Hello,

We are a small brand selling indoor flying craft to hobby shops and flying clubs. We want a ducted micro FPV quadcopter of the 65 mm class (diagonal between rotor axes), flown by its own camera. We expect to sell 20,000 a year. Beginners fly it in halls and living rooms, so it will hit walls, furniture and people. Most of our returns are for crash damage and loose batteries.

Ready to fly, it should stay within 100 x 100 x 50 mm and 40 g. It should hover for three minutes on a charge, and on a fresh charge lift at least 1.5 times its own weight. The blades must be guarded all round from the side. A level landing at 100 g must not break it or shake the battery loose, and neither must a thumb pushing the battery plug home with 20 N. It is used dry, at 10 to 35 °C.

It must take the cells our customers already own: single lithium polymer sticks of 3.7 V, 250 mAh and 40C, 48 x 11.5 x 6.2 mm, with a PH 2.0 female housing on the end. They are charged off the craft. The control board must have the usual 26 x 26 mm hole pattern. The picture goes to 5.8 GHz goggles at no more than 25 mW, control comes from a 2.4 GHz handset, and both should reach 50 m in the open.

Owners change the battery by hand, and replace propellers and motors without soldering. The propellers must be a size that hobby shops stock.

Your shop and its usual suppliers cover machining, sheet metal, printing in resin and powder, plastics moulding and forming, die cutting, circuit board assembly, and the trade's catalogue of motors, cameras, connectors and fasteners. Use whatever suits.

Please send us a proposal with the weak points named.

Regards,
Product manager

The designer's answer:

## What 65 mm and 40 g leave room for

A 65 mm diagonal puts the rotor axes on a 46 mm square. I aim for about 33 g, so each rotor carries 8.25 g in the hover. Flight loads are small and crashes govern:

- Level landing at 100 g: 0.033 x 981 = 32 N, or 8.1 N a foot.
- The 6.6 g cell in that landing: 6.5 N downward.
- A thumb on the battery plug: 20 N toward the nose.

Heights below are from the floor, with the nose toward -y.

## Fitting a standard board between four ducts

Set square to the craft, a 26 x 26 mm hole pattern puts each hole 14.1 mm from a rotor axis, inside the duct. Turned by 45 degrees, the holes fall in the gaps between the ducts, 18.4 mm from the centre. The board becomes a diamond 28.4 mm across its flats with four ears, and its edges clear the ducts by about 1.3 mm.

| Choice | Taken | Alternative, and why it loses |
|---|---|---|
| Propeller | 31 mm, four blades, stock | 40 mm: a duct of 21.4 mm outer radius comes within 11.1 mm of the centre, and the board needs 14.2 mm |
| Motor | coreless brushed, 7 x 16 mm | Brushless: lasts longer, but needs 24 power transistors instead of four on this small board |
| Body | ducts, motor pods and dome in one | Frame with separate canopy: a joint and screws just where the craft hits things |
| Cell | under the board | Above the board: lifts the camera and the dome by most of its 6.2 mm, close to the 50 mm limit |

The cell runs from y -20 to 28, so its centre is 4 mm behind the craft's. That gives 6.6 x 4 = 26 g mm aft, against about 3 x 6 = 18 g mm forward from the camera. Over 33 g the difference is about 0.25 mm, before the battery's plug and leads.

## Lift from one small cell

The motor turns 17,000 rpm a volt, which is 0.56 mN m an ampere. It has 0.6 ohm and loses 0.15 A in friction. I estimate 27,000 rpm for the hover.

| State | Needed | Available |
|---|---|---|
| Hover | 0.5 mN m, 1.0 A | 0.7 mN m rated |
| Full throttle, fresh cell | 37,000 rpm, 1.8 A | 4.2 - 0.12 x 7.8 = 3.26 V at the motor; 37,000/17,000 + 0.6 x 1.8 uses it all |
| Controller's limit | 9 A in all | cell 40 x 0.25 = 10 A |

Lift grows with speed squared: 8.25 x (37/27)² = 15.5 g a rotor, 62 g in all, or 1.9 times the weight. At 3.7 V the same sum gives about 1.5. Full throttle exceeds the motor's rated torque, so it is for bursts.

The hover takes about 4 A from the cell. 0.25 Ah / 4 A is 3.75 minutes, or 3.3 with an eighth kept in reserve.

## Ducts that take the knocks

The bore is 32.2 mm at its throat, which leaves 0.6 mm round the blade tips. The blades lie within the duct's height, and only the hub stands 1 mm proud. The rim reaches 19.3 mm from the rotor axis at the sides. Fore and aft it grows into bumpers of 21.8 mm, because the craft mostly hits things nose or tail first.

Three arched struts carry each pod, with a 3 mm flange over a thin rib. They dip toward the pod and pass more than 1 mm under the blades. In the level landing each strut takes 8.1 / 3 = 2.7 N. With both ends held, the moment is 2.7 x 11.7 / 2 = 16 N mm. At the duct, where the strut is shallowest, its section modulus is about 1.2 mm³, so the stress is about 13 MPa. Polypropylene yields near 30 MPa.

The motor drops in from above, between three ribs that close to 6.8 mm round its 7 mm can, and stops on shoulders in a foot loop. Its lower edge is exposed on both sides of the loop, so a worn motor can be pushed out again.

## A cell that slides in and stays

The cell slides on two ledges from the tail. Two foam pads, squeezed from 2.5 to 1.7 mm, press it down. Its nose stops on a 1.4 mm wall. Taking only the wall's 5.4 mm of height outside the spine, 20 x 12 / 8 = 30 N mm gives 17 MPa.

Behind the cell a 0.8 mm hook rises on a springy tongue 1 mm thick. It bends over 8.6 mm, so the strain is 1.5 x 1 x 0.8 / 8.6² = 1.6 %, which polypropylene stands repeatedly. A thumb on the tab frees the cell. The hook leaves only 0.15 mm behind the cell, and pouch cells commonly differ by more than that in length. Moving the hook back is not enough, as a shorter cell then slides to and fro before the hook catches it. To be worked out are the hook's place, from the longest of your customers' cells once these are measured, and a springy stop that takes up the play of the shortest and still bears the thumb's 20 N.

The ducts leave 12.2 mm between them and the cradle is 13.6 mm wide, so beside the ducts its walls stop at 19 mm, 0.4 mm below them.

## Camera behind a level opening

The camera is fixed, tilted up 20 degrees, so it looks level when the craft leans 20 degrees into forward flight. That lean needs only 1 / cos 20° = 1.06 times the hover's lift. A retainer and a foam pad press the camera up against ribs in the dome. The lens opening itself is level, so one straight slide in the mould forms it.

## Pieces and how they are made

| Piece | Material | Process |
|---|---|---|
| Shell: ducts, struts, pods, dome | polypropylene | injection moulded, one slide |
| Bottom plate with cradle | polypropylene | injection moulded |
| Camera retainer | polypropylene | injection moulded |
| Control board | FR4, four layers, 0.8 mm | etched, placed, soldered |
| Propellers | polycarbonate | bought |
| Motors, camera, connectors | various | bought |
| Dampers, foam pads | silicone, EVA | bought |
| Six M1.2 x 4 tapping screws | steel | bought |

20,000 a year justifies tools for all three mouldings. In polycarbonate the shell would weigh 6.5 x 1.2 / 0.9 = 8.7 g instead of 6.5 g. Skins are 0.8 mm. Draft is mostly 1 degree, and 0.65 degrees on the struts' ribs and in the motors' bores. Each pod's bore is formed from above and its windows from below, so the pods need no slides.

## Keeping vibration and loose wires away

The board floats on four silicone dampers, squeezed from 3.0 to 2.7 mm. The shell's posts run through them and seat in the bottom plate, so the screws cannot crush them. Reliefs in the plate keep it clear of solder joints.

Each motor's two leads run under its inner strut, held in grooves and in notches in the duct's edge, to a plug under the board. The 1.3 mm battery leads are pressed into 1.0 mm slots, which the plate then shuts. The receiver's antenna is a 31 mm wire, a quarter wave at 2.4 GHz, and lies inside the dome like the video antenna. Plastic does not screen them.

## Building and repairing it

1. Slide the camera into the upturned shell, then fit the retainer and two screws.
2. Lower the board on its dampers over the posts and press in the battery leads.
3. Fit the bottom plate, two foam pads and four screws.
4. Press in the motors from above, lay their leads and plug in motors and camera from below.
5. Press on the propellers with each motor supported, then slide in the cell and plug it in.

Propellers and motors change without opening the craft. A new camera means taking out the plate and the board.

## Against the brief

Four changes are still missing from the model below, and all hold up its release: a latch that suits cells of every length, the board's cut-off on the ground, deeper struts and a time limit on full throttle.

| Target | Verdict |
|---|---|
| 65 mm class | met, 65 mm |
| 100 x 100 x 50 mm | met, 85 x 90 x 43.6 mm |
| 40 g | about 33 g by estimate; to be weighed |
| Hover 3 min | 3.3 min by estimate; to be tested |
| Lift 1.5 times weight, fresh cell | 1.9 by calculation; to be tested |
| Blades guarded from the side | met, blades at about 21.9 to 25.1 mm within ducts from 19.4 to 25.2 mm; open above and below |
| 100 g level landing | struts at 13 MPa; the ledges and their 0.8 mm walls, under the cell's 6.5 N and the pads' push, to be worked out; whole craft to be tested |
| Hits on walls, furniture and people | not shown; the bumpers' strength, and the hook's hold on the cell in a tail-first hit, to be worked out and then tested |
| 20 N on the plug | end wall at 17 MPa; to be tested |
| Given cell, 26 x 26 mm board | board met; cell missed, as one more than 0.15 mm over length does not latch |
| Propellers that hobby shops stock | met, 31 mm for a 0.8 mm shaft |
| 25 mW | not shown, as the transmitter's rating is the limit itself; its supplier must guarantee 25 mW as the most, or a weaker one goes in |
| 50 m for both radios | to be tested |
| Battery by hand; propellers and motors without solder | met |
| 10 to 35 °C, dry | to be tested; the motors are unsealed |
| 20,000 a year | moulding suits it; not costed |

Weak spots, which I accept unless marked open:

- At 3.7 V the lift is only about 1.5 times the weight, so the craft feels tired late in a flight.
- Open: a 100 g landing on one foot puts four times the load on its struts, past yield. Their ribs must be deepened at the duct, to a section modulus above 4 x 16 / 30 = 2.1 mm³.
- Open: the battery plug is rated 4.5 A. The hover stays below that, but full throttle at 7.8 A relies on its burst rating. The controller must limit such bursts to the time that the makers of plug and motors allow, which I have yet to ask them.
- Brushes wear, so motors are spares.
- Open: pulling the plug is the only hard disconnect. On a weak cell the controller warns and lands, but nothing cuts the cell off in the air. I accept that in flight but not on the ground, where a cell left plugged in drains flat and can catch fire when next charged. The control board must cut off every load at 3.0 V once the motors have stopped, and so far it misses that. To be worked out are a switch ahead of the 3.6 V converter that stays off until the cell is plugged in anew, motor transistors that block without the controller, and room on the board for both.

design.py (build123d, millimetres) builds the pieces and their assembly, and ends with product, the parts list, where each made piece names the folder of its shop programs. Its other words: bodies: what moves as one, the first standing still; joins: how the copies of a body hold; joints: a tree, each at 0 in the pose drawn; cables: drawn only; order: each copy with the way it comes from, and how far; show: about six seconds of the product at work; yearly: how many are made in a year; spec: the ratings, loads, sizes and flows of such a product; drives: what moves each axis; balances: it walks, flies, swims or balances. Part 1 of 2:

FILE: design.py
"""Ducted 65 mm FPV quadcopter. The nose points to -y, the craft's left side to +x."""

import functools
import math

from build123d import *


# ---------------------------------------------------------------- shell
ARM = 23  # rotor axes from the centre lines
WALL = 0.8  # polypropylene skins and plates
DRAFT, EASY_DRAFT, SHUT_DRAFT = 1, 0.65, 3  # on skins, on ribs and in bores, and where the mould's halves shut on each other
DECK_TOP = 25.2
CEILING = DECK_TOP - WALL
PARTING = 21.7  # lower edge of the rim, throat of the ducts, top of the bottom plate
DUCT_R = 16.1
DUCT_BOTTOM = 19.4
# Levels of the deck's shoulder: height; radius of a ring abeam, at its bumper and past the bumper's step; waist from the centre
DECK = [(22.5, 19.3, 21.8, 18.4, 29.1), (23.7, 18.8, 20.2, 18.1, 28.4), (24.7, 17.8, 18.3, 17.4, 27.3), (DECK_TOP, 16.6, 16.7, 16.6, 25.6)]
DECK_ROOM = [(22.2, 18.5, 20.9, 16.6, 28.3), (23.2, 18.1, 19.5, 16.5, 27.7), (24, 17.3, 17.9, 16.3, 26.6), (CEILING, 16.4, 16.5, 16, 25)]
BUMPER_START, BUMPER_FULL, BUMPER_STEP, BUMPER_END = -10, 85, 103, 121  # degrees round a duct, from abeam
DOME_TOP = 43.6
# Contours of the dome: height, nose, tail, half width, place of that width, taper toward the ends, cheek
DOME = [
    (25, -25.6, 25.4, 15, -1, 0.3, 5.5),
    (25.3, -24.2, 23.4, 12.7, -2, 0.3, 5.3),
    (26, -22.8, 21.4, 11.5, -3, 0.3, 4.7),
    (27.5, -21.3, 18.9, 11.1, -3.8, 0.27, 3.5),
    (30, -19.9, 15.8, 11, -4.4, 0.19, 1.7),
    (34, -18.4, 11.3, 10.8, -5, 0.1, 0.3),
    (38, -16.2, 6.7, 9.5, -5.6, 0.05, 0),
    (41, -13.5, 2.6, 7.2, -6, 0, 0),
    (43, -9.8, -2, 3.7, -6, 0, 0),
    (DOME_TOP, -6.8, -5.2, 0.8, -6, 0, 0),
]
CHEEK_HALF = 4.5
OPENING_R, OPENING_Z = 5.6, 36.5
OPENING_BACK, SCOOP_BACK = -9.5, -14.5  # where the lens opening and its floor end inside the dome

POD_R, POD_TOP, POD_WIDEST, POD_DRAFT, SLEEVE_BOTTOM = 4.4, 18, 15, 0.8, 9.5
POD_FIT, CRUSH_RIB_R = 0.2, 0.8  # at their foot the sleeve's ribs close so much under the can
LOOP_W, LOOP_CORNER, LOOP_INSIDE_R = 3.6, 2.2, 2.9
STRUT_W, STRUT_ANGLES = 3, (0, 120, 240)  # from the line to the craft's centre
EDGE_ROUND = 0.3  # on the struts' flanges and the pods' rims
STRUT_ARCH = [(4, 14.2), (5.6, 17.3), (8, 19.5), (12, 21.2), (DUCT_R + WALL / 2, PARTING)]  # middle of the flange: radius, height
RIB_ARCH = [(4, 10), (7.5, 14.3), (12, 17.8), (DUCT_R + WALL / 2, 19.7)]  # lower edge of the rib
MARK_AT, MARK_D, MARK_PIP_D, MARK_Z = 14, 1.8, 0.7, 21.7  # round tool mark with a pip, on each inner strut
GRIP_W, GRIP_R, GRIP_Z = 0.55, 5.4, 20.6  # grooves at the pod and notches in the duct's edge that grip a motor's leads

BOARD_PITCH = 26  # whoop board standard, 26 x 26 holes, set as a diamond
POST_AT = BOARD_PITCH / math.sqrt(2)
POSTS = [(POST_AT, 0), (-POST_AT, 0), (0, POST_AT), (0, -POST_AT)]
POST_D, PILOT_D, CLEAR_D = 2.4, 0.95, 1.4  # for M1.2 tapping screws
SCREW_D, SCREW_L, SCREW_PITCH, SCREW_HEAD_D, SCREW_HEAD_H = 1.2, 4, 0.4, 2, 0.5
PILOT_DEPTHS = (4.5, 4.5, 6.2, 8.9, 11.4, 11.4)  # from each screw's head; the taller bosses are cored up to the skin
SPIGOT, SPIGOT_PLAY, LEAD_IN = 0.5, 0.1, 0.3  # each post's end enters a seat in the bottom plate
STIFFENER_T = 0.7  # ribs, gussets and the walls of the foam pads' pockets
BOSS_X, BOSS_Y, BOSS_Z = 6.8, -9.6, 29  # the retainer's screw bosses, in line with its pad's load
HOLD_RIB_X, BACKSTOP_H, BACKSTOP_L = 3, 1, 2.5  # ribs that seat the camera and stand behind its board
RELIEF_X, RELIEF_YS, RELIEF_GAP = 2, (22.7, 24.4), 1  # two ribs whose slots grip the battery leads

# ---------------------------------------------------------------- rotors
MOTOR_D, MOTOR_L, MOTOR_Z = 7, 16, 3  # coreless motor, size 716
CAN_T, CAP_T = 0.35, 1
SHAFT_D, SHAFT_OUT = 0.8, 5
BUSH_D, BUSH_L, TUBE_D, MAGNET_D, WINDING_D, WINDING_T = 1.8, 1.4, 2.3, 4.8, 6, 0.45
STATOR_END, MAGNET_L = 4, 10  # the magnet and its tube end so far above the can's edge
WINDING_Z, WINDING_L, COMMUTATOR_D, THRUST_Z = 2.8, 12, 1.6, 0.5
BRUSH_T, BRUSH_H, BRUSH_L, BRUSH_Z = 0.1, 0.6, 2.6, 1.6
NOTCH_W, NOTCH_H = 0.6, 0.7  # crimp notches in the can's edge
PROP_D, PROP_Z = 31, 20
HUB_D, HUB_H, HUB_EDGE = 6.8, 6.2, 0.6
HUB_WALL, HUB_BOSS_D, PROP_FIT = 0.6, 2.4, 0.04  # the whole bore is so much under the shaft
GATE_MARK_D, GATE_MARK_DEEP = 1, 0.1  # the dimple in the hub's top
BLADES, LEADING_T, TRAILING_T = 4, 0.25, 0.12  # thickness of a blade's two edges
# Blade sections: radius, leading edge (ahead, height), trailing edge (behind, height), camber, greatest thickness
BLADE = [
    (2, 1.7, 5, 1.7, 2.2, 0.2, 0.6),
    (6.2, 3.1, 5.1, 2.1, 1.9, 0.3, 0.55),
    (9.4, 3.9, 5, 2.1, 2.2, 0.35, 0.5),
    (13, 2.9, 4.8, 2.5, 3.2, 0.3, 0.45),
    (15.7, 2.1, 4.8, 2.7, 3.8, 0.25, 0.4),
]
ELBOW = 2  # the section at which the leading edge turns back
# Each rotor: x, y, sense seen from above (1 anticlockwise), angle of a blade
ROTORS = {
    "front right": (-ARM, -ARM, 1, 30),
    "front left": (ARM, -ARM, -1, 29),
    "rear left": (ARM, ARM, 1, 19),
    "rear right": (-ARM, ARM, -1, 31),
}

# ---------------------------------------------------------------- camera
LENS_AT, TILT = (0, -13.9, 37.3), 20
LENS_D, LENS_HEAD, GLASS_D = 10, 2.5, 7.6
LENS_STOPS = [(5.4, 1.4), (3.4, 1.8), (2, 2.2), (0.8, 3)]  # rings behind the front glass: diameter, depth
LENS_THREAD_D, HOLDER_AT, HOLDER_W = 7, 5.5, 9  # M7 lens
SENSOR_AT, SENSOR_W, SENSOR_T, SENSOR_CLIP = 10, 14, 1, 2.2  # 14 x 14 camera board
VTX_W, VTX_H, VTX_GAP = 11, 11, 2
CAMERA_PLAY, EAR_R = 0.2, 2.1  # camera retainer
RETAINER_TOP, RETAINER_BOTTOM = 30, 27.8  # its bar, into which the bosses' ends reach
FOAM, FOAM_GAP, POCKET_FIT = (9, 3, 2.5), 1.7, 0.4  # foam pads as bought, the gap that each is squeezed into, and its pocket's grip
PAD_AT = 7  # the camera's pad lies so far behind the lens's front

# ---------------------------------------------------------------- board, cell and cradle
BOARD_T, BOARD_HALF, BOARD_EAR_R, BOARD_BLEND = 0.8, 14.2, 2.9, 3
DAMPER_D, DAMPER_WAIST, DAMPER_H = 4.6, 3.4, 3  # squeezed by a tenth between ceiling and bottom plate
BOARD_Z = (PARTING + CEILING - BOARD_T) / 2
SOCKET_X, SOCKET_Y = 10.1, 6.5  # motor sockets, under the board
SOCKET_W, SOCKET_D, SOCKET_H, SOCKET_PITCH = 4.25, 3.2, 4.2, 1.25  # Molex PicoBlade 53047, two poles
TAIL_D, TAIL_L, TAIL_ASIDE, TAIL_HOLE = 0.32, 2.3, 0.45, 0.5  # its solder tails, which lie off the middle of its body
PORT_X = 11.8  # under the board: the camera's socket on the right, the USB service socket on the left
VIDEO_W, SERVICE_W, PORT_D, PORT_H, PORT_PITCH = 7, 6, 2.9, 4.25, 1  # JST SH, five poles and four
BUTTON_Y, BUTTON_HOLE = 8.8, 2.4  # the bind and boot button is pressed through the cradle
PLUG_OUT, SOCKET_WALL, SOCKET_FLOOR, KEY_W, PLUG_FIT = 1.4, 0.45, 1, 1, 0.03
LEAD_PAD = (5.6, 11.8)  # battery lead, mirrored for plus and minus
ANTENNA_PAD = (-3.9, -13.8)
JOINT_ROOM = 1.8  # reliefs in the bottom plate under these three wires' solder joints
CELL_W, CELL_H, CELL_L, CELL_CAP, CELL_CORNER, CELL_FRONT = 11.5, 6.2, 48, 4, 2, -20
# JST PH 2.0: the cell carries the housing with the sleeves, the craft's lead the shrouded pins
HEADER_W, HEADER_H, HEADER_L, CAVITY_W, CAVITY_H, CAVITY_L = 5.9, 4.5, 6, 4.9, 3.5, 4.7
HOUSING_L, SLEEVE_D, SLEEVE_SUNK = 4.85, 1.3, 1
POWER_PITCH, CONTACT_D, CONTACT_L, BOOT_L = 2, 0.5, 3.4, 2  # a boot covers the pins' solder joints
PLATE_Z = PARTING - WALL
CELL_TAIL, CELL_Z = CELL_FRONT + CELL_L, PLATE_Z - FOAM_GAP - CELL_H
PLUG_END = HOUSING_L - CAVITY_L + HEADER_L + BOOT_L
POCKET_Y, RAIL_H, RAIL_X = 13.5, 1.4, 1.8  # bridges with the pads that press on the cell, and the rails over it
RAIL_Z, STRIP_T = PLATE_Z - RAIL_H, 1.2  # under the board's chips the rails are one low strip
FLOOR_T, CELL_PLAY, LEDGE_X, LEDGE_COVE = 1, 0.25, 3.1, 0.9  # the cell slides on two ledges
BAY_HALF, CRADLE_Z = CELL_W / 2 + CELL_PLAY, CELL_Z - FLOOR_T
STOP_T, STOP_Z, SHOULDER_Z = 1.4, 13.6, 19  # the end wall and its lower edge; beside the ducts the walls are low
MOUTH_Y, FLARE, FLARE_L = 19.5, 1.1, 2.2  # the walls open toward the tail
SPINE_END = RELIEF_YS[1] + STIFFENER_T / 2
CATCH, CATCH_PLAY, CATCH_LAND = 0.8, 0.15, 1  # a square hook on the floor's springy tongue rises behind the cell's cap
TONGUE_HALF, TAB_L, TAB_DROP = 5.3, 4.6, 2.3  # its ramp leads the cell in, and is the tab that a thumb presses to free it
ARM_HALF, ARM_RIB_H = 2.8, 3  # the plate's side arms
EAR_T, SPINE_T = 1.6, 1.2  # the plate under the side screws, and under those that lie sunk between the rails

# ---------------------------------------------------------------- leads
LEAD_D, POWER_LEAD_D, ANTENNA_D = 0.6, 1.3, 0.6  # AWG 28, AWG 24 in silicone, and antenna wire
LEAD_BESIDE = 0.7  # a motor's two leads lie either side of the strut's rib
MOTOR_LEAD = [(0.3, MOTOR_Z), (2.1, 1.3), (3.85, 3.1), (3.9, 6.4), (4.7, 9.6), (4.9, 12.4), (6.8, 16.4), (9, 18.8), (12.4, 20.2), (16.2, 20.2)]  # radius, height
MOTOR_TURN = [(3.1, 0, 2.4), (2.7, 0, 0.4), (2.3, 0.15, -1.2), (1.3, 0.5, -1.8), (0.4, 0.85, -1.3)]  # before the plug: so far back, share of the way across, height
POWER_LOOP = [  # plus and minus from the plug, side by side in a loop that lets it be pulled
    [(1.4, 41.3, 14.2), (7, 41.6, 13.8), (10.2, 37, 16), (7.7, 32, 19.4), (3.4, 28.6, 20.9)],
    [(2.4, 39.4, 15.2), (6.4, 40.1, 15.2), (8.6, 37, 17.2), (5.6, 33.2, 19.8), (0, 29.2, 20.8)],
]
POWER_RUN = [(3, 20.4, 22.8), (4, 17.4, 23.7), (4.7, 14.8, 24.3)]  # on from the grip, round the board's ear
# The camera's five leads lie side by side, cross the board's edge and come up into their plug: middle, and the step from one to the next
CAMERA_LEAD = [
    ((-1.4, 3.4, 33.6), (0.7, 0.2, 0)), ((-4.8, 3, 29.4), (0.3, 0.7, 0)), ((-9.4, 1.6, 26.9), (0.1, 0.65, 0)),
    ((-12.8, 3, 24.5), (0.4, 0.5, 0)), ((-15.1, 5.2, 23.7), (0.45, 0.45, 0)), ((-16, 6.1, 21.4), (0.45, 0.45, 0)),
    ((-15.6, 5.4, 17), (0.5, 0.4, 0)), ((-13.6, 2.6, 14.7), (0.8, 0.2, 0)),
]
VIDEO_ANTENNA = (4.3, 11.4, 28.4)  # its free end
RADIO_ANTENNA = [(-6.3, -13.2, 26.9), (-9.4, -8.4, 26), (-9, -2.6, 28.6), (-6.2, 1.6, 34.2), (-1.5, 4.4, 37.1)]  # a quarter wave of 31 mm

SLOPE, EASY_SLOPE, SHUT_SLOPE = (math.tan(math.radians(angle)) for angle in (DRAFT, EASY_DRAFT, SHUT_DRAFT))
ON_FLOOR = (Align.CENTER, Align.CENTER, Align.MIN)
HANGING = (Align.CENTER, Align.CENTER, Align.MAX)
CAMERA = Plane(LENS_AT, (1, 0, 0), (0, -math.cos(math.radians(TILT)), math.sin(math.radians(TILT))))
# Each duct's own frame has x toward the craft's centre
DUCTS = [Location((x, y, 0), (0, 0, math.degrees(math.atan2(-y, -x)))) for x, y, _, _ in ROTORS.values()]
# Each motor socket hangs under the board, parallel to the edge that faces its duct, with its tails inboard, where the dome is high
SOCKETS = [
    Location((math.copysign(SOCKET_X, x), math.copysign(SOCKET_Y, y), BOARD_Z), (180, 0, 90 - math.degrees(math.atan2(y, x))))
    for x, y, _, _ in ROTORS.values()
]
TAILS = [(side * SOCKET_PITCH / 2, TAIL_ASIDE) for side in (-1, 1)]
VIDEO_SOCKET, SERVICE_SOCKET = (Location((side * PORT_X, 0, BOARD_Z), (180, 0, 0)) for side in (-1, 1))
CELL_PLACE = Location((0, CELL_TAIL, CELL_Z + CELL_H / 2), (-90, 0, 0))
BOSSES = [(BOSS_X, BOSS_Y), (-BOSS_X, BOSS_Y)]
POST_ENDS = [(x, y, PARTING - SPIGOT) for x, y in POSTS] + [(x, y, BOSS_Z) for x, y in BOSSES]
# Screws go in from below: x, y, and the height of the face that the head bears on
SCREWS = [(x, y, PARTING - (EAR_T if x else SPINE_T)) for x, y in POSTS] + [(x, y, RETAINER_BOTTOM) for x, y in BOSSES]


def behind_lens(depth, up):
    """The (y, z) of a point so far behind the lens's front and so far above its axis."""
    point = CAMERA.from_local_coords((0, up, -depth))
    return point.Y, point.Z


# ================================================================ shell
def deck_outline(z, abeam, bumper, inboard, waist, inset):
    """One level of the deck: four rings with their bumpers, joined by round waists."""

    def at(r, angle):
        return Vector(ARM, ARM, z) + Vector(r, 0).rotate(Axis.Z, angle)

    def meets_waist(ring):
        blend = (ARM**2 + (waist - ARM) ** 2 - ring**2) / (2 * (ring - waist + ARM))
        return math.degrees(math.atan2(-ARM, waist + blend - ARM))

    def ramp(r0, a0, r1, a1):
        points = [at(r0 + (r1 - r0) * (1 - math.cos(k * math.pi / 6)) / 2, a0 + (a1 - a0) * k / 6) for k in range(7)]
        ways = [Vector(0, r * math.radians(a1 - a0) / 6).rotate(Axis.Z, a) for r, a in ((r0, a0), (r1, a1))]
        return Edge.make_spline(points, ways, parameters=list(range(7)), scale=False)

    def arc(r, a0, a1):
        return Edge.make_three_point_arc(at(r, a0), at(r, (a0 + a1) / 2), at(r, a1))

    step, end = BUMPER_STEP - inset, BUMPER_END - inset
    quarter = [
        arc(abeam, meets_waist(abeam), BUMPER_START),
        ramp(abeam, BUMPER_START, bumper, BUMPER_FULL),
        arc(bumper, BUMPER_FULL, step),
        ramp(bumper, step, inboard, end),
        arc(inboard, end, 90 - meets_waist(inboard)),
    ]
    side, tail = quarter[0] @ 0, quarter[-1] @ 1
    half = [
        Edge.make_three_point_arc((side.X, -side.Y, z), (waist, 0, z), side),
        *quarter,
        Edge.make_three_point_arc(tail, (0, waist, z), (-tail.X, tail.Y, z)),
        *(edge.mirror(Plane.YZ) for edge in quarter[::-1]),
    ]
    return Wire([*half, *(edge.rotate(Axis.Z, 180) for edge in half)])


def deck_body(levels, bottom, inset=0):
    """The deck lofted through its levels, on an upright band that reaches down to bottom. inset turns the bumper's step back."""
    outlines = [deck_outline(*level, inset) for level in levels]
    band = Solid.extrude(Face(outlines[0]), (0, 0, bottom - levels[0][0]))
    return Solid.make_loft(outlines).fuse(band)


def dome_body(wall=0, count=48):
    """The dome lofted through its contours; with wall, the room inside it."""
    rings = []
    for z, nose, tail, half, widest, taper, cheek in DOME:
        rings.append([])
        for k in range(count):
            across, along = math.sin(2 * math.pi * k / count), math.cos(2 * math.pi * k / count)
            y = widest + along * (tail - nose) / 2 + along**2 * ((tail + nose) / 2 - widest)
            x = across * (half * (1 - taper * along**2) + cheek * math.exp(-((y / CHEEK_HALF) ** 2)))
            rings[-1].append(Vector(x, y, z))
    wires = []
    for i, ring in enumerate(rings):
        points = []
        for k, point in enumerate(ring):
            normal = Vector(0, 0, 1)
            if 0 < i < len(rings) - 1:
                upward = (rings[i + 1][k] - point).normalized() + (point - rings[i - 1][k]).normalized()
                normal = upward.cross(ring[(k + 1) % count] - ring[k - 1]).normalized()
            points.append(point - normal * wall)
        wires.append(Wire([Edge.make_spline(points, periodic=True, parameters=list(range(count + 1)))]))
    return Solid.make_loft(wires)


def lens_opening(front):
    """The drafted, level opening in the dome's nose, from inside the dome out to y = front."""
    length = OPENING_BACK - front
    back_r = OPENING_R - SLOPE * (OPENING_BACK - SCOOP_BACK)
    return Solid.make_cone(back_r, back_r + SLOPE * length, length, Plane((0, OPENING_BACK, OPENING_Z), (0, 0, 1), (0, -1, 0)))


def duct_wall(height):
    """The outside of a duct, from its lower edge up."""
    return Solid.make_cone(DUCT_R + WALL, DUCT_R + WALL + 2 * height * SLOPE, height, Plane.XY.offset(DUCT_BOTTOM))


@functools.cache
def pod_room():
    """The seat of a standard 7 mm motor can, with its lead-in, crush ribs and shoulders, and the inside of the foot loop."""
    low = MOTOR_D / 2 + 0.01
    high, sleeve = low + (POD_TOP - MOTOR_Z) * EASY_SLOPE, POD_TOP - 0.5 - SLEEVE_BOTTOM
    with BuildPart() as room:
        with BuildSketch(Plane.XZ) as section:
            Polygon(
                (0, WALL), (LOOP_INSIDE_R, WALL), (LOOP_INSIDE_R, MOTOR_Z), (low, MOTOR_Z),
                (high, POD_TOP - 0.3), (high + 0.15, POD_TOP), (0, POD_TOP), align=None,
            )
            fillet(section.vertices().sort_by_distance((LOOP_INSIDE_R, WALL, 0))[0], 1)
        revolve(axis=Axis.Z)
        with PolarLocations((MOTOR_D - POD_FIT) / 2 + CRUSH_RIB_R, len(STRUT_ANGLES), 60):
            with Locations((0, 0, SLEEVE_BOTTOM)):
                Cone(CRUSH_RIB_R, CRUSH_RIB_R - sleeve * EASY_SLOPE, sleeve, align=ON_FLOOR, mode=Mode.SUBTRACT)
    return room.part


def flange_line(offset):
    """Points of the strut's arch, moved so far square to it."""
    pairs = zip([STRUT_ARCH[0], *STRUT_ARCH], [*STRUT_ARCH[1:], STRUT_ARCH[-1]])
    return [(r, z + offset * math.hypot(1, (b[1] - a[1]) / (b[0] - a[0]))) for (r, z), (a, b) in zip(STRUT_ARCH, pairs)]


def between(above, below):
    """The side view of a strut's part, between two curves."""
    with BuildSketch(Plane.XZ) as view:
        with BuildLine():
            upper, lower = Spline(above), Spline(below)
            Line(upper @ 0, lower @ 0)
            Line(upper @ 1, lower @ 1)
        make_face()
    return view.sketch


def strut():
    """An arched strut of T section, along x."""
    rib, flange = between(STRUT_ARCH, RIB_ARCH), between(flange_line(WALL / 2), flange_line(-WALL / 2))
    with BuildPart() as band:
        extrude(flange, amount=STRUT_W / 2, both=True)
        fillet(band.edges().filter_by(GeomType.BSPLINE).sort_by(Axis.Z)[-2:], EDGE_ROUND)
    with BuildPart() as part:
        extrude(rib, amount=STRUT_W / 2, both=True)
        with BuildSketch(Plane.XY.offset(SLEEVE_BOTTOM)):
            Rectangle(4 * DUCT_R, STIFFENER_T)
        extrude(amount=DECK_TOP - SLEEVE_BOTTOM, taper=-EASY_DRAFT, mode=Mode.INTERSECT)
        add(band.part)
    return part.part


def lead_fins():
    """Two fins on the sleeve, under the inner strut's flange; each makes a groove with the rib."""
    under = between(STRUT_ARCH, [(r, SLEEVE_BOTTOM) for r, _ in STRUT_ARCH])
    with BuildPart() as fins:
        with BuildSketch(Plane.XY.offset(SLEEVE_BOTTOM)):
            with Locations(*[(GRIP_R, side * (LEAD_BESIDE + GRIP_W)) for side in (1, -1)]):
                Rectangle(GRIP_R - MOTOR_D / 2, GRIP_W, align=(Align.MAX, Align.CENTER))
        extrude(amount=POD_TOP - SLEEVE_BOTTOM, taper=-EASY_DRAFT)
        extrude(under, amount=STRUT_W, both=True, mode=Mode.INTERSECT)
    return fins.part


def pod_and_struts():
    """A motor pod with its foot loop and three struts."""
    one_strut, fins = strut(), lead_fins()
    with BuildPart() as pod:
        with BuildSketch(Plane.XZ) as section:
            foot = POD_R - POD_WIDEST * math.tan(math.radians(POD_DRAFT))
            Polygon((0, 0), (foot, 0), (POD_R, POD_WIDEST), (POD_R - (POD_TOP - POD_WIDEST) * SLOPE, POD_TOP), (0, POD_TOP), align=None)
            fillet(section.vertices().sort_by_distance((foot, 0, 0))[0], LOOP_CORNER)
            fillet(section.vertices().sort_by_distance((POD_R, POD_TOP, 0))[0], EDGE_ROUND)
        revolve(axis=Axis.Z)
        with BuildSketch(Plane.XZ):  # the two windows that leave the loop
            Polygon((LOOP_W / 2, 0), (2 * POD_R, 0), (2 * POD_R, SLEEVE_BOTTOM), (LOOP_W / 2 + SLEEVE_BOTTOM * SLOPE, SLEEVE_BOTTOM), align=None)
            mirror(about=Plane.YZ)
        extrude(amount=2 * POD_R, both=True, mode=Mode.SUBTRACT)
        for angle in STRUT_ANGLES:
            add(one_strut, rotation=(0, 0, angle))
        add(fins)
        add(pod_room(), mode=Mode.SUBTRACT)
        with BuildSketch(Plane((MARK_AT, 0, MARK_Z))):
            Circle(MARK_D / 2)
            Circle(MARK_PIP_D / 2, mode=Mode.SUBTRACT)
        extrude(amount=1, mode=Mode.SUBTRACT)
    return pod.part


def lead_grip():
    """Two ribs across the tail. The battery leads are pressed into their slots, and the bottom plate then shuts these."""
    with BuildPart() as grip:
        with BuildSketch(Plane.XY.offset(PARTING)):
            with Locations(*[(0, y) for y in RELIEF_YS]):
                Rectangle(2 * (ARM - DUCT_R - WALL / 2), STIFFENER_T)
        extrude(amount=DECK_TOP + 1 - PARTING, taper=-DRAFT)
        with BuildSketch(Plane.XZ):
            slot = [(RELIEF_GAP / 2 + LEAD_IN, 0), (RELIEF_GAP / 2, LEAD_IN), (RELIEF_GAP / 2, POWER_LEAD_D + LEAD_IN)]
            with Locations((RELIEF_X, PARTING), (-RELIEF_X, PARTING)):
                Polygon(*slot, *[(-x, z) for x, z in slot[::-1]], align=None)
        extrude(amount=-2 * ARM, mode=Mode.SUBTRACT)
    return grip.part


def post_end(length):
    """The chamfered end of a post, on z = 0."""
    with BuildPart() as end:
        Cylinder(POST_D / 2, length, align=ON_FLOOR)
        chamfer(end.edges().sort_by(Axis.Z)[0], LEAD_IN)
    return end.part


def post_seat(deep):
    """The room for a post's end, with its lead-in, and the screw's hole under it; its mouth is on z = 0."""
    r = (POST_D + SPIGOT_PLAY) / 2
    with BuildPart() as seat:
        with BuildSketch(Plane.XZ):
            Polygon(
                (0, 0), (r + LEAD_IN, 0), (r, -LEAD_IN), (r, -deep), (CLEAR_D / 2, -deep), (CLEAR_D / 2, -SCREW_L), (0, -SCREW_L), align=None,
            )
        revolve(axis=Axis.Z)
    return seat.part


def dome_fittings():
    """What stands inside the shell, drawn on up through its skin: posts, gussets, bosses, ribs and the lens opening's floor."""
    top, grip = DOME_TOP, lead_grip()
    with BuildPart() as ribs:  # they seat the lens holder's top, with the camera board's upper edge between them
        with BuildSketch(Plane.YZ):
            nose = behind_lens(HOLDER_AT + 1, HOLDER_W / 2)
            Polygon(nose, behind_lens(SENSOR_AT, HOLDER_W / 2), behind_lens(SENSOR_AT, SENSOR_W), (nose[0] - 0.2, top + 2), align=None)
            y, z = behind_lens(SENSOR_AT + SENSOR_T + CAMERA_PLAY, SENSOR_W / 2)
            Polygon((y, z - BACKSTOP_H), (y + BACKSTOP_L, z - BACKSTOP_H), (y + BACKSTOP_L, top + 2), (y - 0.1, top + 2), align=None)
        extrude(amount=SENSOR_W, both=True)
        with BuildSketch(Plane.XY.offset(OPENING_Z)):
            with Locations((HOLD_RIB_X, 0), (-HOLD_RIB_X, 0)):
                Rectangle(STIFFENER_T, 2 * SENSOR_W)
        extrude(amount=top - OPENING_Z, taper=-DRAFT, mode=Mode.INTERSECT)
    with BuildPart() as fittings:
        for x, y, z in [(x, y, PARTING) for x, y in POSTS] + [(x, y, RETAINER_TOP) for x, y in BOSSES]:
            with Locations((x, y, z)):
                Cone(POST_D / 2, POST_D / 2 + (top - z) * SLOPE, top - z, align=ON_FLOOR)
        with BuildSketch(Plane.XY.offset(RETAINER_TOP + CAMERA_PLAY)):  # webs that tie the bosses to the dome
            with Locations(*[(math.copysign(BOSS_X + POST_D, x), y) for x, y in BOSSES]):
                Rectangle(2 * POST_D - PILOT_D, STIFFENER_T)
        extrude(amount=top - RETAINER_TOP, taper=-EASY_DRAFT)
        with BuildSketch(Plane.XY.offset(CEILING)):  # gussets, which also stop the nose and tail dampers
            with Locations(*POSTS[2:]):
                Rectangle(DAMPER_D, STIFFENER_T)
        extrude(amount=OPENING_Z - CEILING, taper=-DRAFT)
        with BuildSketch(Plane((0, SCOOP_BACK, OPENING_Z), (1, 0, 0), (0, -1, SLOPE))):
            Circle(OPENING_R + WALL)
            Rectangle(2 * (OPENING_R + WALL), OPENING_R + WALL, align=(Align.CENTER, Align.MIN))
        extrude(amount=7, dir=(0, -1, 0))
        add(ribs.part)
        add(grip)
    return fittings.part


@functools.cache
def make_shell():
    fittings, pod, opening = dome_fittings(), pod_and_struts(), lens_opening(DOME[0][1])
    ends = [Pos(place) * post_end(SPIGOT if place[2] < PARTING else RETAINER_TOP - BOSS_Z) for place in POST_ENDS]
    with BuildPart() as room:
        add(deck_body(DECK_ROOM, PARTING - 1, inset=2))
        add(dome_body(WALL))
        with Locations(*DUCTS):
            add(duct_wall(OPENING_Z - DUCT_BOTTOM), mode=Mode.SUBTRACT)
        add(fittings, mode=Mode.SUBTRACT)
    with BuildPart() as shell:
        add(deck_body(DECK, PARTING))
        add(dome_body())
        add(room.part, mode=Mode.SUBTRACT)
        add(ends)
        with Locations(*DUCTS):
            add(duct_wall(PARTING - DUCT_BOTTOM))
            with Locations((0, 0, PARTING)):  # the bore opens both ways from its throat
                Cone(DUCT_R, DUCT_R + 10 * SLOPE, 10, align=ON_FLOOR, mode=Mode.SUBTRACT)
                Cone(DUCT_R + 4 * SLOPE, DUCT_R, 4, align=HANGING, mode=Mode.SUBTRACT)
            add(pod)
            with Locations(*[(DUCT_R + WALL / 2, side * LEAD_BESIDE, GRIP_Z) for side in (1, -1)]):
                Box(2 * WALL, GRIP_W, GRIP_Z - DUCT_BOTTOM, align=HANGING, mode=Mode.SUBTRACT)
        add(opening, mode=Mode.SUBTRACT)
        mouth = (PILOT_D + SCREW_L * EASY_SLOPE) / 2
        for place, deep in zip(SCREWS, PILOT_DEPTHS):
            with Locations(place):
                Cone(mouth, mouth - deep * EASY_SLOPE, deep, align=ON_FLOOR, mode=Mode.SUBTRACT)
        with Locations(*POST_ENDS):  # lead-in for each screw
            Cone(SCREW_D / 2 + 0.05, PILOT_D / 2 - 0.05, SCREW_PITCH, align=ON_FLOOR, mode=Mode.SUBTRACT)
    return shell.part


# ================================================================ propellers, a stock part
def camber_line(row, sense):
    """The middle of a blade section, from the centre of its leading edge to that of its trailing edge."""
    r, ahead, lead_z, behind, trail_z, camber, _ = row
    lead, trail = Vector(r, sense * ahead, lead_z), Vector(r, -sense * behind, trail_z)
    along = (trail - lead).normalized()
    middle = (lead + trail) / 2 + along.cross(Vector(sense, 0, 0)) * camber
    return Edge.make_three_point_arc(lead + along * LEADING_T / 2, middle, trail - along * TRAILING_T / 2)


def blade_section(row, sense):
    """A thin cambered foil of two arcs, which tapers to both edges."""
    line, thickness = camber_line(row, sense), ((0, LEADING_T), (0.5, row[-1]), (1, TRAILING_T))
    back, face = ([line @ at + (line % at).cross(Vector(sense, 0, 0)) * side * t / 2 for at, t in thickness] for side in (1, -1))
    return Wire([
        Edge.make_three_point_arc(*back),
        Edge.make_three_point_arc(back[2], line @ 1 + (line % 1) * TRAILING_T / 2, face[2]),
        Edge.make_three_point_arc(*face[::-1]),
        Edge.make_three_point_arc(face[0], line @ 0 - (line % 0) * LEADING_T / 2, back[0]),
    ])


def propeller(sense):
    """Four blades on a cored hub; sense is 1 for the one that turns anticlockwise."""
    seat, bore = MOTOR_Z + MOTOR_L + SHAFT_OUT - PROP_Z, (SHAFT_D - PROP_FIT) / 2
    with BuildPart() as blade:
        for rows in (BLADE[: ELBOW + 1], BLADE[ELBOW:]):
            add(Solid.make_loft([blade_section(row, sense) for row in rows]))
        Cylinder(PROP_D / 2, HUB_H, align=ON_FLOOR, mode=Mode.INTERSECT)
    with BuildPart() as prop:
        Cone(HUB_D / 2, HUB_D / 2 - HUB_H * EASY_SLOPE, HUB_H, align=ON_FLOOR)
        fillet(prop.edges().sort_by(Axis.Z)[-1], HUB_EDGE)
        with PolarLocations(0, BLADES):
            add(blade.part)
        with BuildSketch(Plane.XZ):
            inner, outer, deep = HUB_BOSS_D / 2, HUB_D / 2 - HUB_WALL, HUB_H - HUB_WALL
            Polygon((inner, 0), (outer, 0), (outer - deep * EASY_SLOPE, deep), (inner + deep * EASY_SLOPE, deep), align=None)
            # The bore, with its lead-in, grips a standard 0.8 mm motor shaft, which stops on its floor
            Polygon((0, 0), (bore + 0.2, 0), (bore, 0.35), (bore, seat), (0, seat), align=None)
            floor = HUB_H - GATE_MARK_DEEP
            Polygon((0, floor), (GATE_MARK_D / 2 - GATE_MARK_DEEP, floor), (GATE_MARK_D / 2, HUB_H), (0, HUB_H), align=None)
        revolve(axis=Axis.Z, mode=Mode.SUBTRACT)
    return prop.part


def make_propeller_ccw():
    return propeller(1)


def make_propeller_cw():
    return propeller(-1)


# ================================================================ bottom plate and camera retainer
BRIDGE_L = FOAM[1] - POCKET_FIT + 2 * STIFFENER_T
SHUT_STEP = (PARTING - CRADLE_Z) * SHUT_SLOPE  # between an edge of the floor and the edge of the roof above it
WINDOW_Y, REAR_Y = POCKET_Y - BRIDGE_L / 2 - SHUT_STEP, POCKET_Y + BRIDGE_L / 2 + SHUT_STEP
TONGUE_Y, HOOK_Y = SPINE_END + SHUT_STEP, CELL_TAIL + CATCH_PLAY
TAB_END = HOOK_Y + CATCH_LAND + TAB_L


def both_sides(half):
    """A closed outline from its half at +x."""
    return [*half, *[(-x, y) for x, y in half[::-1]]]


def well(bottom, outline):
    """A room that widens up to the plate's top. outline(draft, shut) gives its corners, with the walls and the free edges moved out so far."""
    with BuildPart() as room:
        for z in (bottom, PARTING):
            with BuildSketch(Plane.XY.offset(z)):
                Polygon(*outline((z - CRADLE_Z) * EASY_SLOPE, (z - CRADLE_Z) * SHUT_SLOPE), align=None)
        loft(ruled=True)
    return room.part


def cradle_wells():
    """What is open from above: over the middle ledges, the strip, the mouth and the tongue, and over the walls beside the ducts."""
    wide, far = BAY_HALF + 2 * FLARE, TAB_END + WALL

    def middle(draft, shut):
        return [(LEDGE_X - shut, -WINDOW_Y - shut), (BAY_HALF + draft, -WINDOW_Y - shut), (BAY_HALF + draft, WINDOW_Y + shut), (LEDGE_X - shut, WINDOW_Y + shut)]

    def strip(draft, shut):
        return both_sides([(LEDGE_X, -WINDOW_Y - shut), (LEDGE_X, WINDOW_Y + shut)])

    def mouth(draft, shut):
        return both_sides([
            (LEDGE_X - shut, TONGUE_Y - shut), (LEDGE_X - shut, REAR_Y - shut), (BAY_HALF + draft, REAR_Y - shut),
            (BAY_HALF + draft, MOUTH_Y), (wide + draft, MOUTH_Y + 2 * FLARE_L), (wide + shut, far + shut),
        ])

    def shoulder(draft, shut):
        near = REAR_Y - shut
        return [(LEDGE_X - shut, near), (wide + shut, near), (wide + shut, TONGUE_Y + shut), (LEDGE_X - shut, TONGUE_Y + shut)]

    pair, corner = well(CRADLE_Z, middle), well(SHOULDER_Z, shoulder)
    corners = [corner, corner.mirror(Plane.YZ), corner.mirror(Plane.XZ), corner.rotate(Axis.Z, 180)]
    return [pair, pair.mirror(Plane.YZ), well(RAIL_Z + STRIP_T, strip), well(CRADLE_Z, mouth), *corners]


def tab_line():
    """The upper face of the latch as (y, z): hook, land and ramp."""
    return [(HOOK_Y, CELL_Z), (HOOK_Y, CELL_Z + CATCH), (HOOK_Y + CATCH_LAND, CELL_Z + CATCH), (TAB_END, CELL_Z + CATCH - TAB_DROP)]


def latch():
    """The floor's tongue, forked round the rear screw. Its land slides on the cell over 10 mm of width."""
    with BuildPart() as tongue:
        with BuildSketch(Plane.YZ) as side:
            low = CRADLE_Z + CATCH - TAB_DROP
            Polygon((REAR_Y, CRADLE_Z), (REAR_Y, CELL_Z), *tab_line(), (TAB_END, low), (HOOK_Y + CATCH_LAND + 2 * CATCH, CRADLE_Z), align=None)
            fillet(side.vertices().sort_by_distance((*tab_line()[2], 0))[0], 2 * CATCH_LAND)
        extrude(amount=BAY_HALF, both=True)
        with BuildSketch() as plan:
            Polygon(*both_sides([(LEDGE_X, TONGUE_Y), (LEDGE_X, REAR_Y), (TONGUE_HALF, REAR_Y), (TONGUE_HALF, TAB_END)]), align=None)
            fillet(plan.vertices().group_by(Axis.Y)[-1], 1.5)
        extrude(amount=RAIL_Z, mode=Mode.INTERSECT)
    return tongue.part


def plate_arms():
    """Two forked arms out to the side posts, with the camera's socket and the service socket in their windows."""
    root, seat = BAY_HALF + WALL / 2, PARTING - EAR_T
    with BuildPart() as arms:
        with BuildSketch(Plane.XY.offset(PARTING)):
            SlotCenterToCenter(2 * POST_AT, 2 * ARM_HALF)
        extrude(amount=-WALL - ARM_RIB_H, taper=EASY_DRAFT)
        with BuildSketch(Plane.XY.offset(PARTING)):
            Rectangle(2 * (POST_AT - DAMPER_D / 2 - LEAD_IN), 2 * (ARM_HALF - WALL))
        extrude(amount=-WALL - ARM_RIB_H, taper=-EASY_DRAFT, mode=Mode.SUBTRACT)
        with BuildSketch(Plane.XZ):
            tip, knee = POST_AT + 2 * ARM_HALF, POST_AT - ARM_HALF - WALL
            Polygon((root, PARTING), (root, PLATE_Z - ARM_RIB_H), (knee, seat), (tip, seat), (tip, PARTING), align=None)
            mirror(about=Plane.YZ)
        extrude(amount=2 * ARM_HALF, both=True, mode=Mode.INTERSECT)
    return arms.part


def joint_reliefs():
    """Two notches under the battery leads' solder joints and a hole under the antenna's, so that the board touches only its dampers."""
    with BuildPart() as reliefs:
        with BuildSketch(Plane.XY.offset(PARTING)):
            with Locations(*[(side * (LEAD_PAD[0] + JOINT_ROOM / 2), LEAD_PAD[1]) for side in (1, -1)]):
                SlotCenterToCenter(JOINT_ROOM, JOINT_ROOM)
            with Locations(ANTENNA_PAD):
                Circle(JOINT_ROOM / 2)
        extrude(amount=-WALL, taper=SHUT_DRAFT)
    return reliefs.part


def make_bottom_plate():
    """It clamps the dampers, shuts the battery leads' grip and carries the cell in a railed bay."""
    wells, arms, tongue, seat, reliefs = cradle_wells(), plate_arms(), latch(), post_seat(SPIGOT), joint_reliefs()
    outer, nose, high = BAY_HALF + WALL, CELL_FRONT - STOP_T, PARTING - CRADLE_Z
    with BuildPart() as plate:
        with BuildSketch(Plane.XY.offset(CRADLE_Z)):
            Polygon(*both_sides([(outer, nose), (outer, MOUTH_Y - 0.2), (outer + FLARE + 0.1, MOUTH_Y + FLARE_L)]), align=None)
        extrude(amount=high, taper=-EASY_DRAFT)
        with BuildSketch(Plane.YZ):  # the walls rise toward the end wall
            Polygon((-WINDOW_Y, CRADLE_Z), (nose - WALL, CRADLE_Z), (nose - WALL, STOP_Z), (CELL_FRONT, STOP_Z), align=None)
        extrude(amount=2 * outer, both=True, mode=Mode.SUBTRACT)
        with BuildSketch(Plane.XY.offset(CRADLE_Z)):  # the bay; its end wall takes the cell's whole nose
            with Locations((0, CELL_FRONT - (PLATE_Z - CRADLE_Z) * EASY_SLOPE)):
                Rectangle(2 * BAY_HALF, CELL_L, align=(Align.CENTER, Align.MIN))
        extrude(amount=PLATE_Z - CRADLE_Z, taper=EASY_DRAFT, mode=Mode.SUBTRACT)
        with BuildSketch(Plane.YZ):  # the spine, with a ramp at its tail
            Polygon((nose, PARTING), (nose, RAIL_Z), (SPINE_END - 2 * RAIL_H, RAIL_Z), (SPINE_END, PLATE_Z), (SPINE_END, PARTING), align=None)
        extrude(amount=LEDGE_X, both=True)
        with Locations((0, POCKET_Y, PLATE_Z), (0, -POCKET_Y, PLATE_Z)):
            Box(2 * BAY_HALF + WALL, BRIDGE_L + SHUT_STEP, RAIL_H, align=HANGING)
            Box(*(size - POCKET_FIT for size in FOAM[:2]), RAIL_H, align=HANGING, mode=Mode.SUBTRACT)
        with Locations((0, 0, RAIL_Z)):  # round the screws the spine is hollow between two rails
            for start, end in ((CELL_FRONT, -REAR_Y), (REAR_Y, TONGUE_Y)):
                with Locations((0, (start + end) / 2)):
                    Box(2 * RAIL_X, end - start, PARTING - SPINE_T - RAIL_Z, align=ON_FLOOR, mode=Mode.SUBTRACT)
        add(wells, mode=Mode.SUBTRACT)
        for start, end in ((-WINDOW_Y, WINDOW_Y), (REAR_Y, MOUTH_Y)):  # the ledges, coved into the walls
            with BuildSketch(Plane.XZ.offset(-start)):
                back, cove = BAY_HALF + WALL / 2, BAY_HALF - LEDGE_COVE
                Polygon((LEDGE_X, CRADLE_Z), (back, CRADLE_Z), (back, CELL_Z + back - cove), (cove, CELL_Z), (LEDGE_X, CELL_Z), align=None)
                mirror(about=Plane.YZ)
            extrude(amount=end - start, dir=(0, 1, 0))
        add(tongue)
        add(arms)
        with Locations(*[(x, y, PARTING) for x, y in POSTS]):
            add(seat, mode=Mode.SUBTRACT)
        with Locations((0, BUTTON_Y, PARTING)):
            Hole(BUTTON_HOLE / 2)
        add(reliefs, mode=Mode.SUBTRACT)
    return plate.part


def retainer_body():
    """The outside of the camera retainer: a bar between the screws, and a trough behind it."""
    back, low = SENSOR_AT + SENSOR_T + CAMERA_PLAY + WALL, -SENSOR_W / 2 - CAMERA_PLAY - WALL
    toe, heel = behind_lens(SENSOR_AT - CAMERA_PLAY - WALL / 2, low), behind_lens(back, low)
    rear = heel[0] + (RETAINER_TOP - heel[1]) * math.tan(math.radians(TILT))
    with BuildPart() as body:
        with BuildSketch(Plane.XY.offset(RETAINER_TOP)):
            with Locations((0, BOSS_Y)):
                SlotCenterToCenter(2 * BOSS_X, 2 * EAR_R)
                Rectangle(SENSOR_W + 2 * (CAMERA_PLAY + WALL), rear - BOSS_Y + WALL, align=(Align.CENTER, Align.MIN))
        extrude(amount=heel[1] - RETAINER_TOP - WALL, taper=DRAFT)
        with BuildSketch(Plane.YZ):
            front = BOSS_Y - 2 * EAR_R
            Polygon((front, RETAINER_TOP), (front, RETAINER_BOTTOM), (toe[0] - 0.1, RETAINER_BOTTOM), toe, heel, (rear, RETAINER_TOP), align=None)
        extrude(amount=SENSOR_W, both=True, mode=Mode.INTERSECT)
    return body.part


def make_camera_retainer():
    """It pushes the camera, through a foam pad, up against the dome's ribs, and holds its board's lower edge."""
    outside, seat = retainer_body(), post_seat(RETAINER_TOP - BOSS_Z)
    with BuildPart() as retainer:
        add(outside)
        with BuildSketch(Plane.YZ):  # the trough
            back, low = SENSOR_AT + SENSOR_T + CAMERA_PLAY, -SENSOR_W / 2 - CAMERA_PLAY
            toe = behind_lens(SENSOR_AT - CAMERA_PLAY, low)
            Polygon(toe, behind_lens(back, low), behind_lens(back, 0), (toe[0] - 0.2, OPENING_Z), align=None)
        extrude(amount=SENSOR_W / 2 + CAMERA_PLAY, both=True, mode=Mode.SUBTRACT)
        with BuildSketch(Plane.YZ):  # the pad's seat
            floor = -HOLDER_W / 2 - FOAM_GAP
            toe = behind_lens(PAD_AT - FOAM[1] / 2, floor)
            Polygon(toe, behind_lens(SENSOR_AT, floor), behind_lens(SENSOR_AT, 0), (toe[0] - 0.2, OPENING_Z), align=None)
        extrude(amount=FOAM[0] / 2, both=True, mode=Mode.SUBTRACT)
        with Locations((0, *behind_lens(SENSOR_AT + SENSOR_T, -VTX_H / 2 - WALL))):  # notch for the transmitter
            Box(VTX_W + 0.6, SENSOR_W, SENSOR_W, align=(Align.CENTER, Align.MIN, Align.MIN), mode=Mode.SUBTRACT)
        with Locations(*[(x, y, RETAINER_TOP) for x, y in BOSSES]):
            add(seat, mode=Mode.SUBTRACT)
    return retainer.part


# ================================================================ control board
def board_outline():
    """A diamond with an ear round each damper."""
    with BuildSketch() as outline:
        Rectangle(2 * BOARD_HALF, 2 * BOARD_HALF, rotation=45)
        with Locations(*POSTS):
            Circle(BOARD_EAR_R)
        fillet([v for v in outline.vertices() if min(abs(v.X), abs(v.Y)) > 1], BOARD_BLEND)
        with Locations(*POSTS):
            Circle(DAMPER_WAIST / 2, mode=Mode.SUBTRACT)
    return outline.sketch


def tail_places(socket_place):
    """The (x, y) of a motor socket's two solder tails."""
    return [tuple((socket_place * Pos(*tail)).position)[:2] for tail in TAILS]


def make_control_board():
    outline = board_outline()
    with BuildPart() as board:
        extrude(outline, amount=BOARD_T)
        with Locations(*[point for place in SOCKETS for point in tail_places(place)]):
            Hole(TAIL_HOLE / 2)
    return board.part


# ================================================================ bought parts
def ring(outer, inner, bottom, height):
    with BuildPart() as part:
        with BuildSketch(Plane.XY.offset(bottom)):
            Circle(outer / 2)
            Circle(inner / 2, mode=Mode.SUBTRACT)
        extrude(amount=height)
    return part.part


def make_motor_can():
    """The drawn can, with the bearing tube that hangs from its top."""
    with BuildPart() as can:
        Cylinder(MOTOR_D / 2, MOTOR_L, align=ON_FLOOR)
        fillet(can.edges().sort_by(Axis.Z)[-1], 0.5)
        Cylinder(MOTOR_D / 2 - CAN_T, MOTOR_L - CAN_T, align=ON_FLOOR, mode=Mode.SUBTRACT)
        with Locations((0, 0, MOTOR_L)):
            Cylinder(TUBE_D / 2 + CAN_T, MOTOR_L - STATOR_END - MAGNET_L, align=HANGING)
            Cylinder(TUBE_D / 2, MOTOR_L - STATOR_END, align=HANGING)
            Hole(BUSH_D / 2)
        with PolarLocations(MOTOR_D / 2, 2):
            Box(1, NOTCH_W, NOTCH_H, align=ON_FLOOR, mode=Mode.SUBTRACT)
    return can.part


def make_motor_magnet():
    return ring(MAGNET_D, TUBE_D, STATOR_END, MAGNET_L)


def make_motor_bush():
    return ring(BUSH_D, SHAFT_D + 0.03, 0, BUSH_L)


def make_motor_cap():
    """The end cap with its thrust seat; its two metal brushes and their posts are one body with it"""
    with BuildPart() as cap:
        Cylinder(MOTOR_D / 2 - CAN_T, CAP_T, align=ON_FLOOR)
        with Locations((0, 0, CAP_T)):
            Hole(COMMUTATOR_D / 2, CAP_T - THRUST_Z)
        with PolarLocations(COMMUTATOR_D / 2 + BRUSH_T / 2, 2):
            with Locations((0, BRUSH_L / 2 - 0.5, BRUSH_Z)):
                Box(BRUSH_T, BRUSH_L, BRUSH_H, align=ON_FLOOR)
            with Locations((0, BRUSH_L - 0.5, CAP_T)):
                Box(0.8, 0.8, BRUSH_Z + BRUSH_H - CAP_T, align=ON_FLOOR)
    return cap.part


def make_motor_shaft():
    with BuildPart() as shaft:
        with Locations((0, 0, THRUST_Z)):
            Cylinder(SHAFT_D / 2, MOTOR_L + SHAFT_OUT - THRUST_Z, align=ON_FLOOR)
        chamfer(shaft.edges().filter_by(GeomType.CIRCLE), 0.1)
    return shaft.part


def make_motor_winding():
    """The cup winding on its commutator."""
    with BuildPart() as winding:
        with BuildSketch(Plane.XZ):
            bore, outer, inner, top = SHAFT_D / 2, WINDING_D / 2, WINDING_D / 2 - WINDING_T, WINDING_Z + WINDING_L
            Polygon(
                (bore, CAP_T + 0.2), (COMMUTATOR_D / 2, CAP_T + 0.2), (COMMUTATOR_D / 2, WINDING_Z), (outer, WINDING_Z),
                (outer, top), (inner, top), (inner, STATOR_END - 0.4), (bore, STATOR_END - 0.4), align=None,
            )
        revolve(axis=Axis.Z)
    return winding.part


def make_lens_barrel():
    """The camera's parts lie along z, behind the lens's front at z = 0."""
    with BuildPart() as barrel:
        with BuildSketch(Plane.XZ):
            rim, glass, neck = LENS_D / 2, GLASS_D / 2, LENS_THREAD_D / 2
            Polygon(
                (0, -1), (glass, -1), (glass, -0.3), (glass + 0.3, 0), (rim - 0.3, 0), (rim, -0.3),
                (rim, -LENS_HEAD), (neck, -LENS_HEAD), (neck, -HOLDER_AT), (0, -HOLDER_AT), align=None,
            )
        revolve(axis=Axis.Z)
        for d, depth in LENS_STOPS:
            Hole(d / 2, depth)
    return barrel.part

def make_lens_glass():
    with BuildPart() as glass:
        with BuildSketch(Plane.XZ):
            with BuildLine():
                Polyline((0, 0.2), (0, -1), (GLASS_D / 2, -1), (GLASS_D / 2, -0.6))
                TangentArc((0, 0.2), (GLASS_D / 2, -0.6), tangent=(1, 0))
            make_face()
        revolve(axis=Axis.Z)
    return glass.part


def make_camera_body():
    """The lens holder on the sensor board, whose upper corners are clipped."""
    with BuildPart() as body:
        with BuildSketch(Plane.XY.offset(-SENSOR_AT)) as board:
            Rectangle(SENSOR_W, SENSOR_W)
            chamfer(board.vertices().group_by(Axis.Y)[-1], SENSOR_CLIP)
        extrude(amount=-SENSOR_T)
        with BuildSketch(Plane.XY.offset(-SENSOR_AT)):
            RectangleRounded(HOLDER_W, HOLDER_W, 0.8)
        extrude(amount=SENSOR_AT - HOLDER_AT)
    return body.part


def make_video_transmitter():
    """A board with its screening can, on the camera's back."""
    with BuildPart() as transmitter:
        with Locations((0, 0, -SENSOR_AT - SENSOR_T)):
            Box(VTX_W - 2, VTX_H - 2, VTX_GAP, align=HANGING)
        with BuildSketch(Plane.XY.offset(-SENSOR_AT - SENSOR_T - VTX_GAP)):
            RectangleRounded(VTX_W, VTX_H, 1)
        extrude(amount=-BOARD_T)
    return transmitter.part


def socket(width, depth, height):
    """An upright socket on z = 0, with a slot for its plug's key and without its contacts"""
    with BuildPart() as part:
        Box(width, depth, height, align=ON_FLOOR)
        with Locations((0, 0, SOCKET_FLOOR)):
            Box(width - 2 * SOCKET_WALL, depth - 2 * SOCKET_WALL, height, align=ON_FLOOR, mode=Mode.SUBTRACT)
            with Locations((0, depth / 2)):
                Box(KEY_W, depth, height, align=ON_FLOOR, mode=Mode.SUBTRACT)
    return part.part


def plug(width, depth, height):
    """The keyed plug of that socket, in its place."""
    with BuildPart() as part:
        with BuildSketch(Plane.XY.offset(SOCKET_FLOOR)):
            Rectangle(width - 2 * SOCKET_WALL + PLUG_FIT, depth - 2 * SOCKET_WALL + PLUG_FIT)
            Rectangle(KEY_W, depth / 2, align=(Align.CENTER, Align.MIN))
        extrude(amount=height - SOCKET_FLOOR)
        with Locations((0, 0, height)):
            Box(width, depth - 2 * SOCKET_WALL, PLUG_OUT, align=ON_FLOOR)
    return part.part


def make_motor_socket():
    body = socket(SOCKET_W, SOCKET_D, SOCKET_H)
    with BuildPart() as part:
        add(body)
        with Locations(*TAILS):
            Cylinder(TAIL_D / 2, TAIL_L, align=HANGING)
    return part.part


def make_motor_plug():
    return plug(SOCKET_W, SOCKET_D, SOCKET_H)


def make_camera_socket():
    return socket(VIDEO_W, PORT_D, PORT_H)


def make_camera_plug():
    return plug(VIDEO_W, PORT_D, PORT_H)


def make_service_socket():
    return socket(SERVICE_W, PORT_D, PORT_H)


def housing_section(fit):
    """The keyed outline of the PH 2.0 header's cavity; with fit, of the housing that enters it."""
    with BuildSketch() as section:
        Rectangle(CAVITY_W + fit, CAVITY_H + fit)
        Rectangle(KEY_W, HEADER_H / 2, align=(Align.CENTER, Align.MAX))
    return section.sketch


def make_battery_plug():
    """The PH 2.0 pin header on the craft's lead, with its boot. Like the cell's parts it lies along z, with the cap's face at z = 0."""
    room, mouth = housing_section(0), HOUSING_L - CAVITY_L
    with BuildPart() as header:
        with Locations((0, 0, mouth)):
            Box(HEADER_W, HEADER_H, HEADER_L, align=ON_FLOOR)
        with BuildSketch(Plane.XY.offset(mouth + HEADER_L)):
            SlotCenterToCenter(POWER_PITCH, 2 * POWER_LEAD_D)
        extrude(amount=BOOT_L)
        extrude(room, amount=HOUSING_L, dir=(0, 0, 1), mode=Mode.SUBTRACT)
        with GridLocations(POWER_PITCH, 0, 2, 1):
            Hole(CONTACT_D / 2)
    return header.part


def make_plug_contact():
    """A pin, which ends 1.3 mm inside the shroud; its lead is soldered to its tail."""
    with BuildPart() as pin:
        with Locations((0, 0, PLUG_END)):
            Cylinder(CONTACT_D / 2, PLUG_END - HOUSING_L + CONTACT_L, align=HANGING)
    return pin.part


def make_cell():
    """A stick cell; each live sleeve lies sunk behind a pinhole of its own. The pouch, its hard cap and the housing are one body"""
    nose = housing_section(PLUG_FIT)
    with BuildPart() as cell:
        with BuildSketch():
            RectangleRounded(CELL_W, CELL_H, CELL_CORNER)
        extrude(amount=-CELL_L)
        chamfer(cell.edges().group_by(Axis.Z)[0], 1)
        extrude(nose, amount=HOUSING_L, dir=(0, 0, 1))
        with GridLocations(POWER_PITCH, 0, 2, 1):
            with Locations((0, 0, HOUSING_L - SLEEVE_SUNK)):
                Cylinder(SLEEVE_D / 2, HOUSING_L - SLEEVE_SUNK + CELL_CAP, align=HANGING, mode=Mode.SUBTRACT)
                Cone(CONTACT_D / 2 + 0.05, CONTACT_D, SLEEVE_SUNK, align=ON_FLOOR, mode=Mode.SUBTRACT)
    return cell.part


def make_cell_terminal():
    """A springy sleeve on one of the cell's tabs."""
    return ring(SLEEVE_D, CONTACT_D, -CELL_CAP, CELL_CAP + HOUSING_L - SLEEVE_SUNK)


def make_damper():
    with BuildPart() as damper:
        Cylinder(DAMPER_D / 2, DAMPER_H, align=ON_FLOOR)
        chamfer(damper.edges().filter_by(GeomType.CIRCLE), 0.3)
        with BuildSketch(Plane.XY.offset((DAMPER_H - BOARD_T) / 2)):
            Circle(DAMPER_D)
            Circle(DAMPER_WAIST / 2, mode=Mode.SUBTRACT)
        extrude(amount=BOARD_T, mode=Mode.SUBTRACT)
        Hole(POST_D / 2)
    return damper.part


def make_foam_pad():
    with BuildPart() as pad:
        Box(*FOAM, align=HANGING)
    return pad.part


def make_screw():
    with BuildPart() as screw:
        Cylinder(SCREW_HEAD_D / 2, SCREW_HEAD_H, align=ON_FLOOR)
        fillet(screw.edges().sort_by(Axis.Z)[-1], 0.2)
        Cylinder(SCREW_D / 2, SCREW_L, align=HANGING)
        with BuildSketch(Plane.XY.offset(SCREW_HEAD_H)):  # cross recess
            Rectangle(SCREW_D, 0.3)
            Rectangle(0.3, SCREW_D)
        extrude(amount=-0.35, mode=Mode.SUBTRACT)
    return screw.part


# ================================================================ cables
def cable(d, colour, points, first, last):
    """A lead through points on the frame, which leaves along first and arrives along last."""
    points = [Vector(p) for p in points]
    ways = [Vector(first), *((b - a).normalized() + (c - b).normalized() for a, b, c in zip(points, points[1:], points[2:])), Vector(last)]
    through = [["frame", [round(v, 2) for v in p], [round(v, 2) for v in w.normalized()]] for p, w in zip(points, ways)]
    return {"d": d, "finish": f"{colour} rubber", "through": through}


def motor_leads():
    """Out of the end cap, through the pod's inner window, up the sleeve's grooves, under the strut's flange, through the duct's notches and into the plug."""
    leads = []
    for duct, (x, y, sense, _) in zip(DUCTS, ROTORS.values()):
        frame = Plane(duct)
        plug_at = frame.to_local_coords(Vector(math.copysign(SOCKET_X, x), math.copysign(SOCKET_Y, y), BOARD_Z - SOCKET_H - PLUG_OUT))
        for k, colour in zip((1, -1), ("white", "black") if sense > 0 else ("red", "blue")):
            beside, pole = k * LEAD_BESIDE, plug_at.Y + k * SOCKET_PITCH / 2
            path = [(r, beside, z) for r, z in MOTOR_LEAD]
            path += [(plug_at.X - back, beside + (pole - beside) * share, plug_at.Z + z) for back, share, z in [*MOTOR_TURN, (0, 1, 0)]]
            leads.append(cable(LEAD_D, colour, [frame.from_local_coords(p) for p in path], (0, 0, -1), (0, 0, 1)))
    return leads


def battery_leads():
    """From the plug, round the loop, back over the cell and through the grip to the board, where the bare ends turn down."""
    leads = []
    for side, colour, loop in zip((1, -1), ("red", "black"), POWER_LOOP):
        plug_end = (-side * POWER_PITCH / 2, CELL_TAIL + PLUG_END, CELL_Z + CELL_H / 2)
        grip = [(RELIEF_X, y, PARTING + POWER_LEAD_D / 2 + LEAD_IN * k / 2) for k, y in enumerate(RELIEF_YS[::-1], 1)]
        inside = [*grip, *POWER_RUN, (*LEAD_PAD, BOARD_Z + BOARD_T + POWER_LEAD_D / 2)]
        leads.append(cable(POWER_LEAD_D, colour, [plug_end, *loop, *[(side * x, y, z) for x, y, z in inside]], (0, 1, 0), (side, -4, 0)))
    return leads
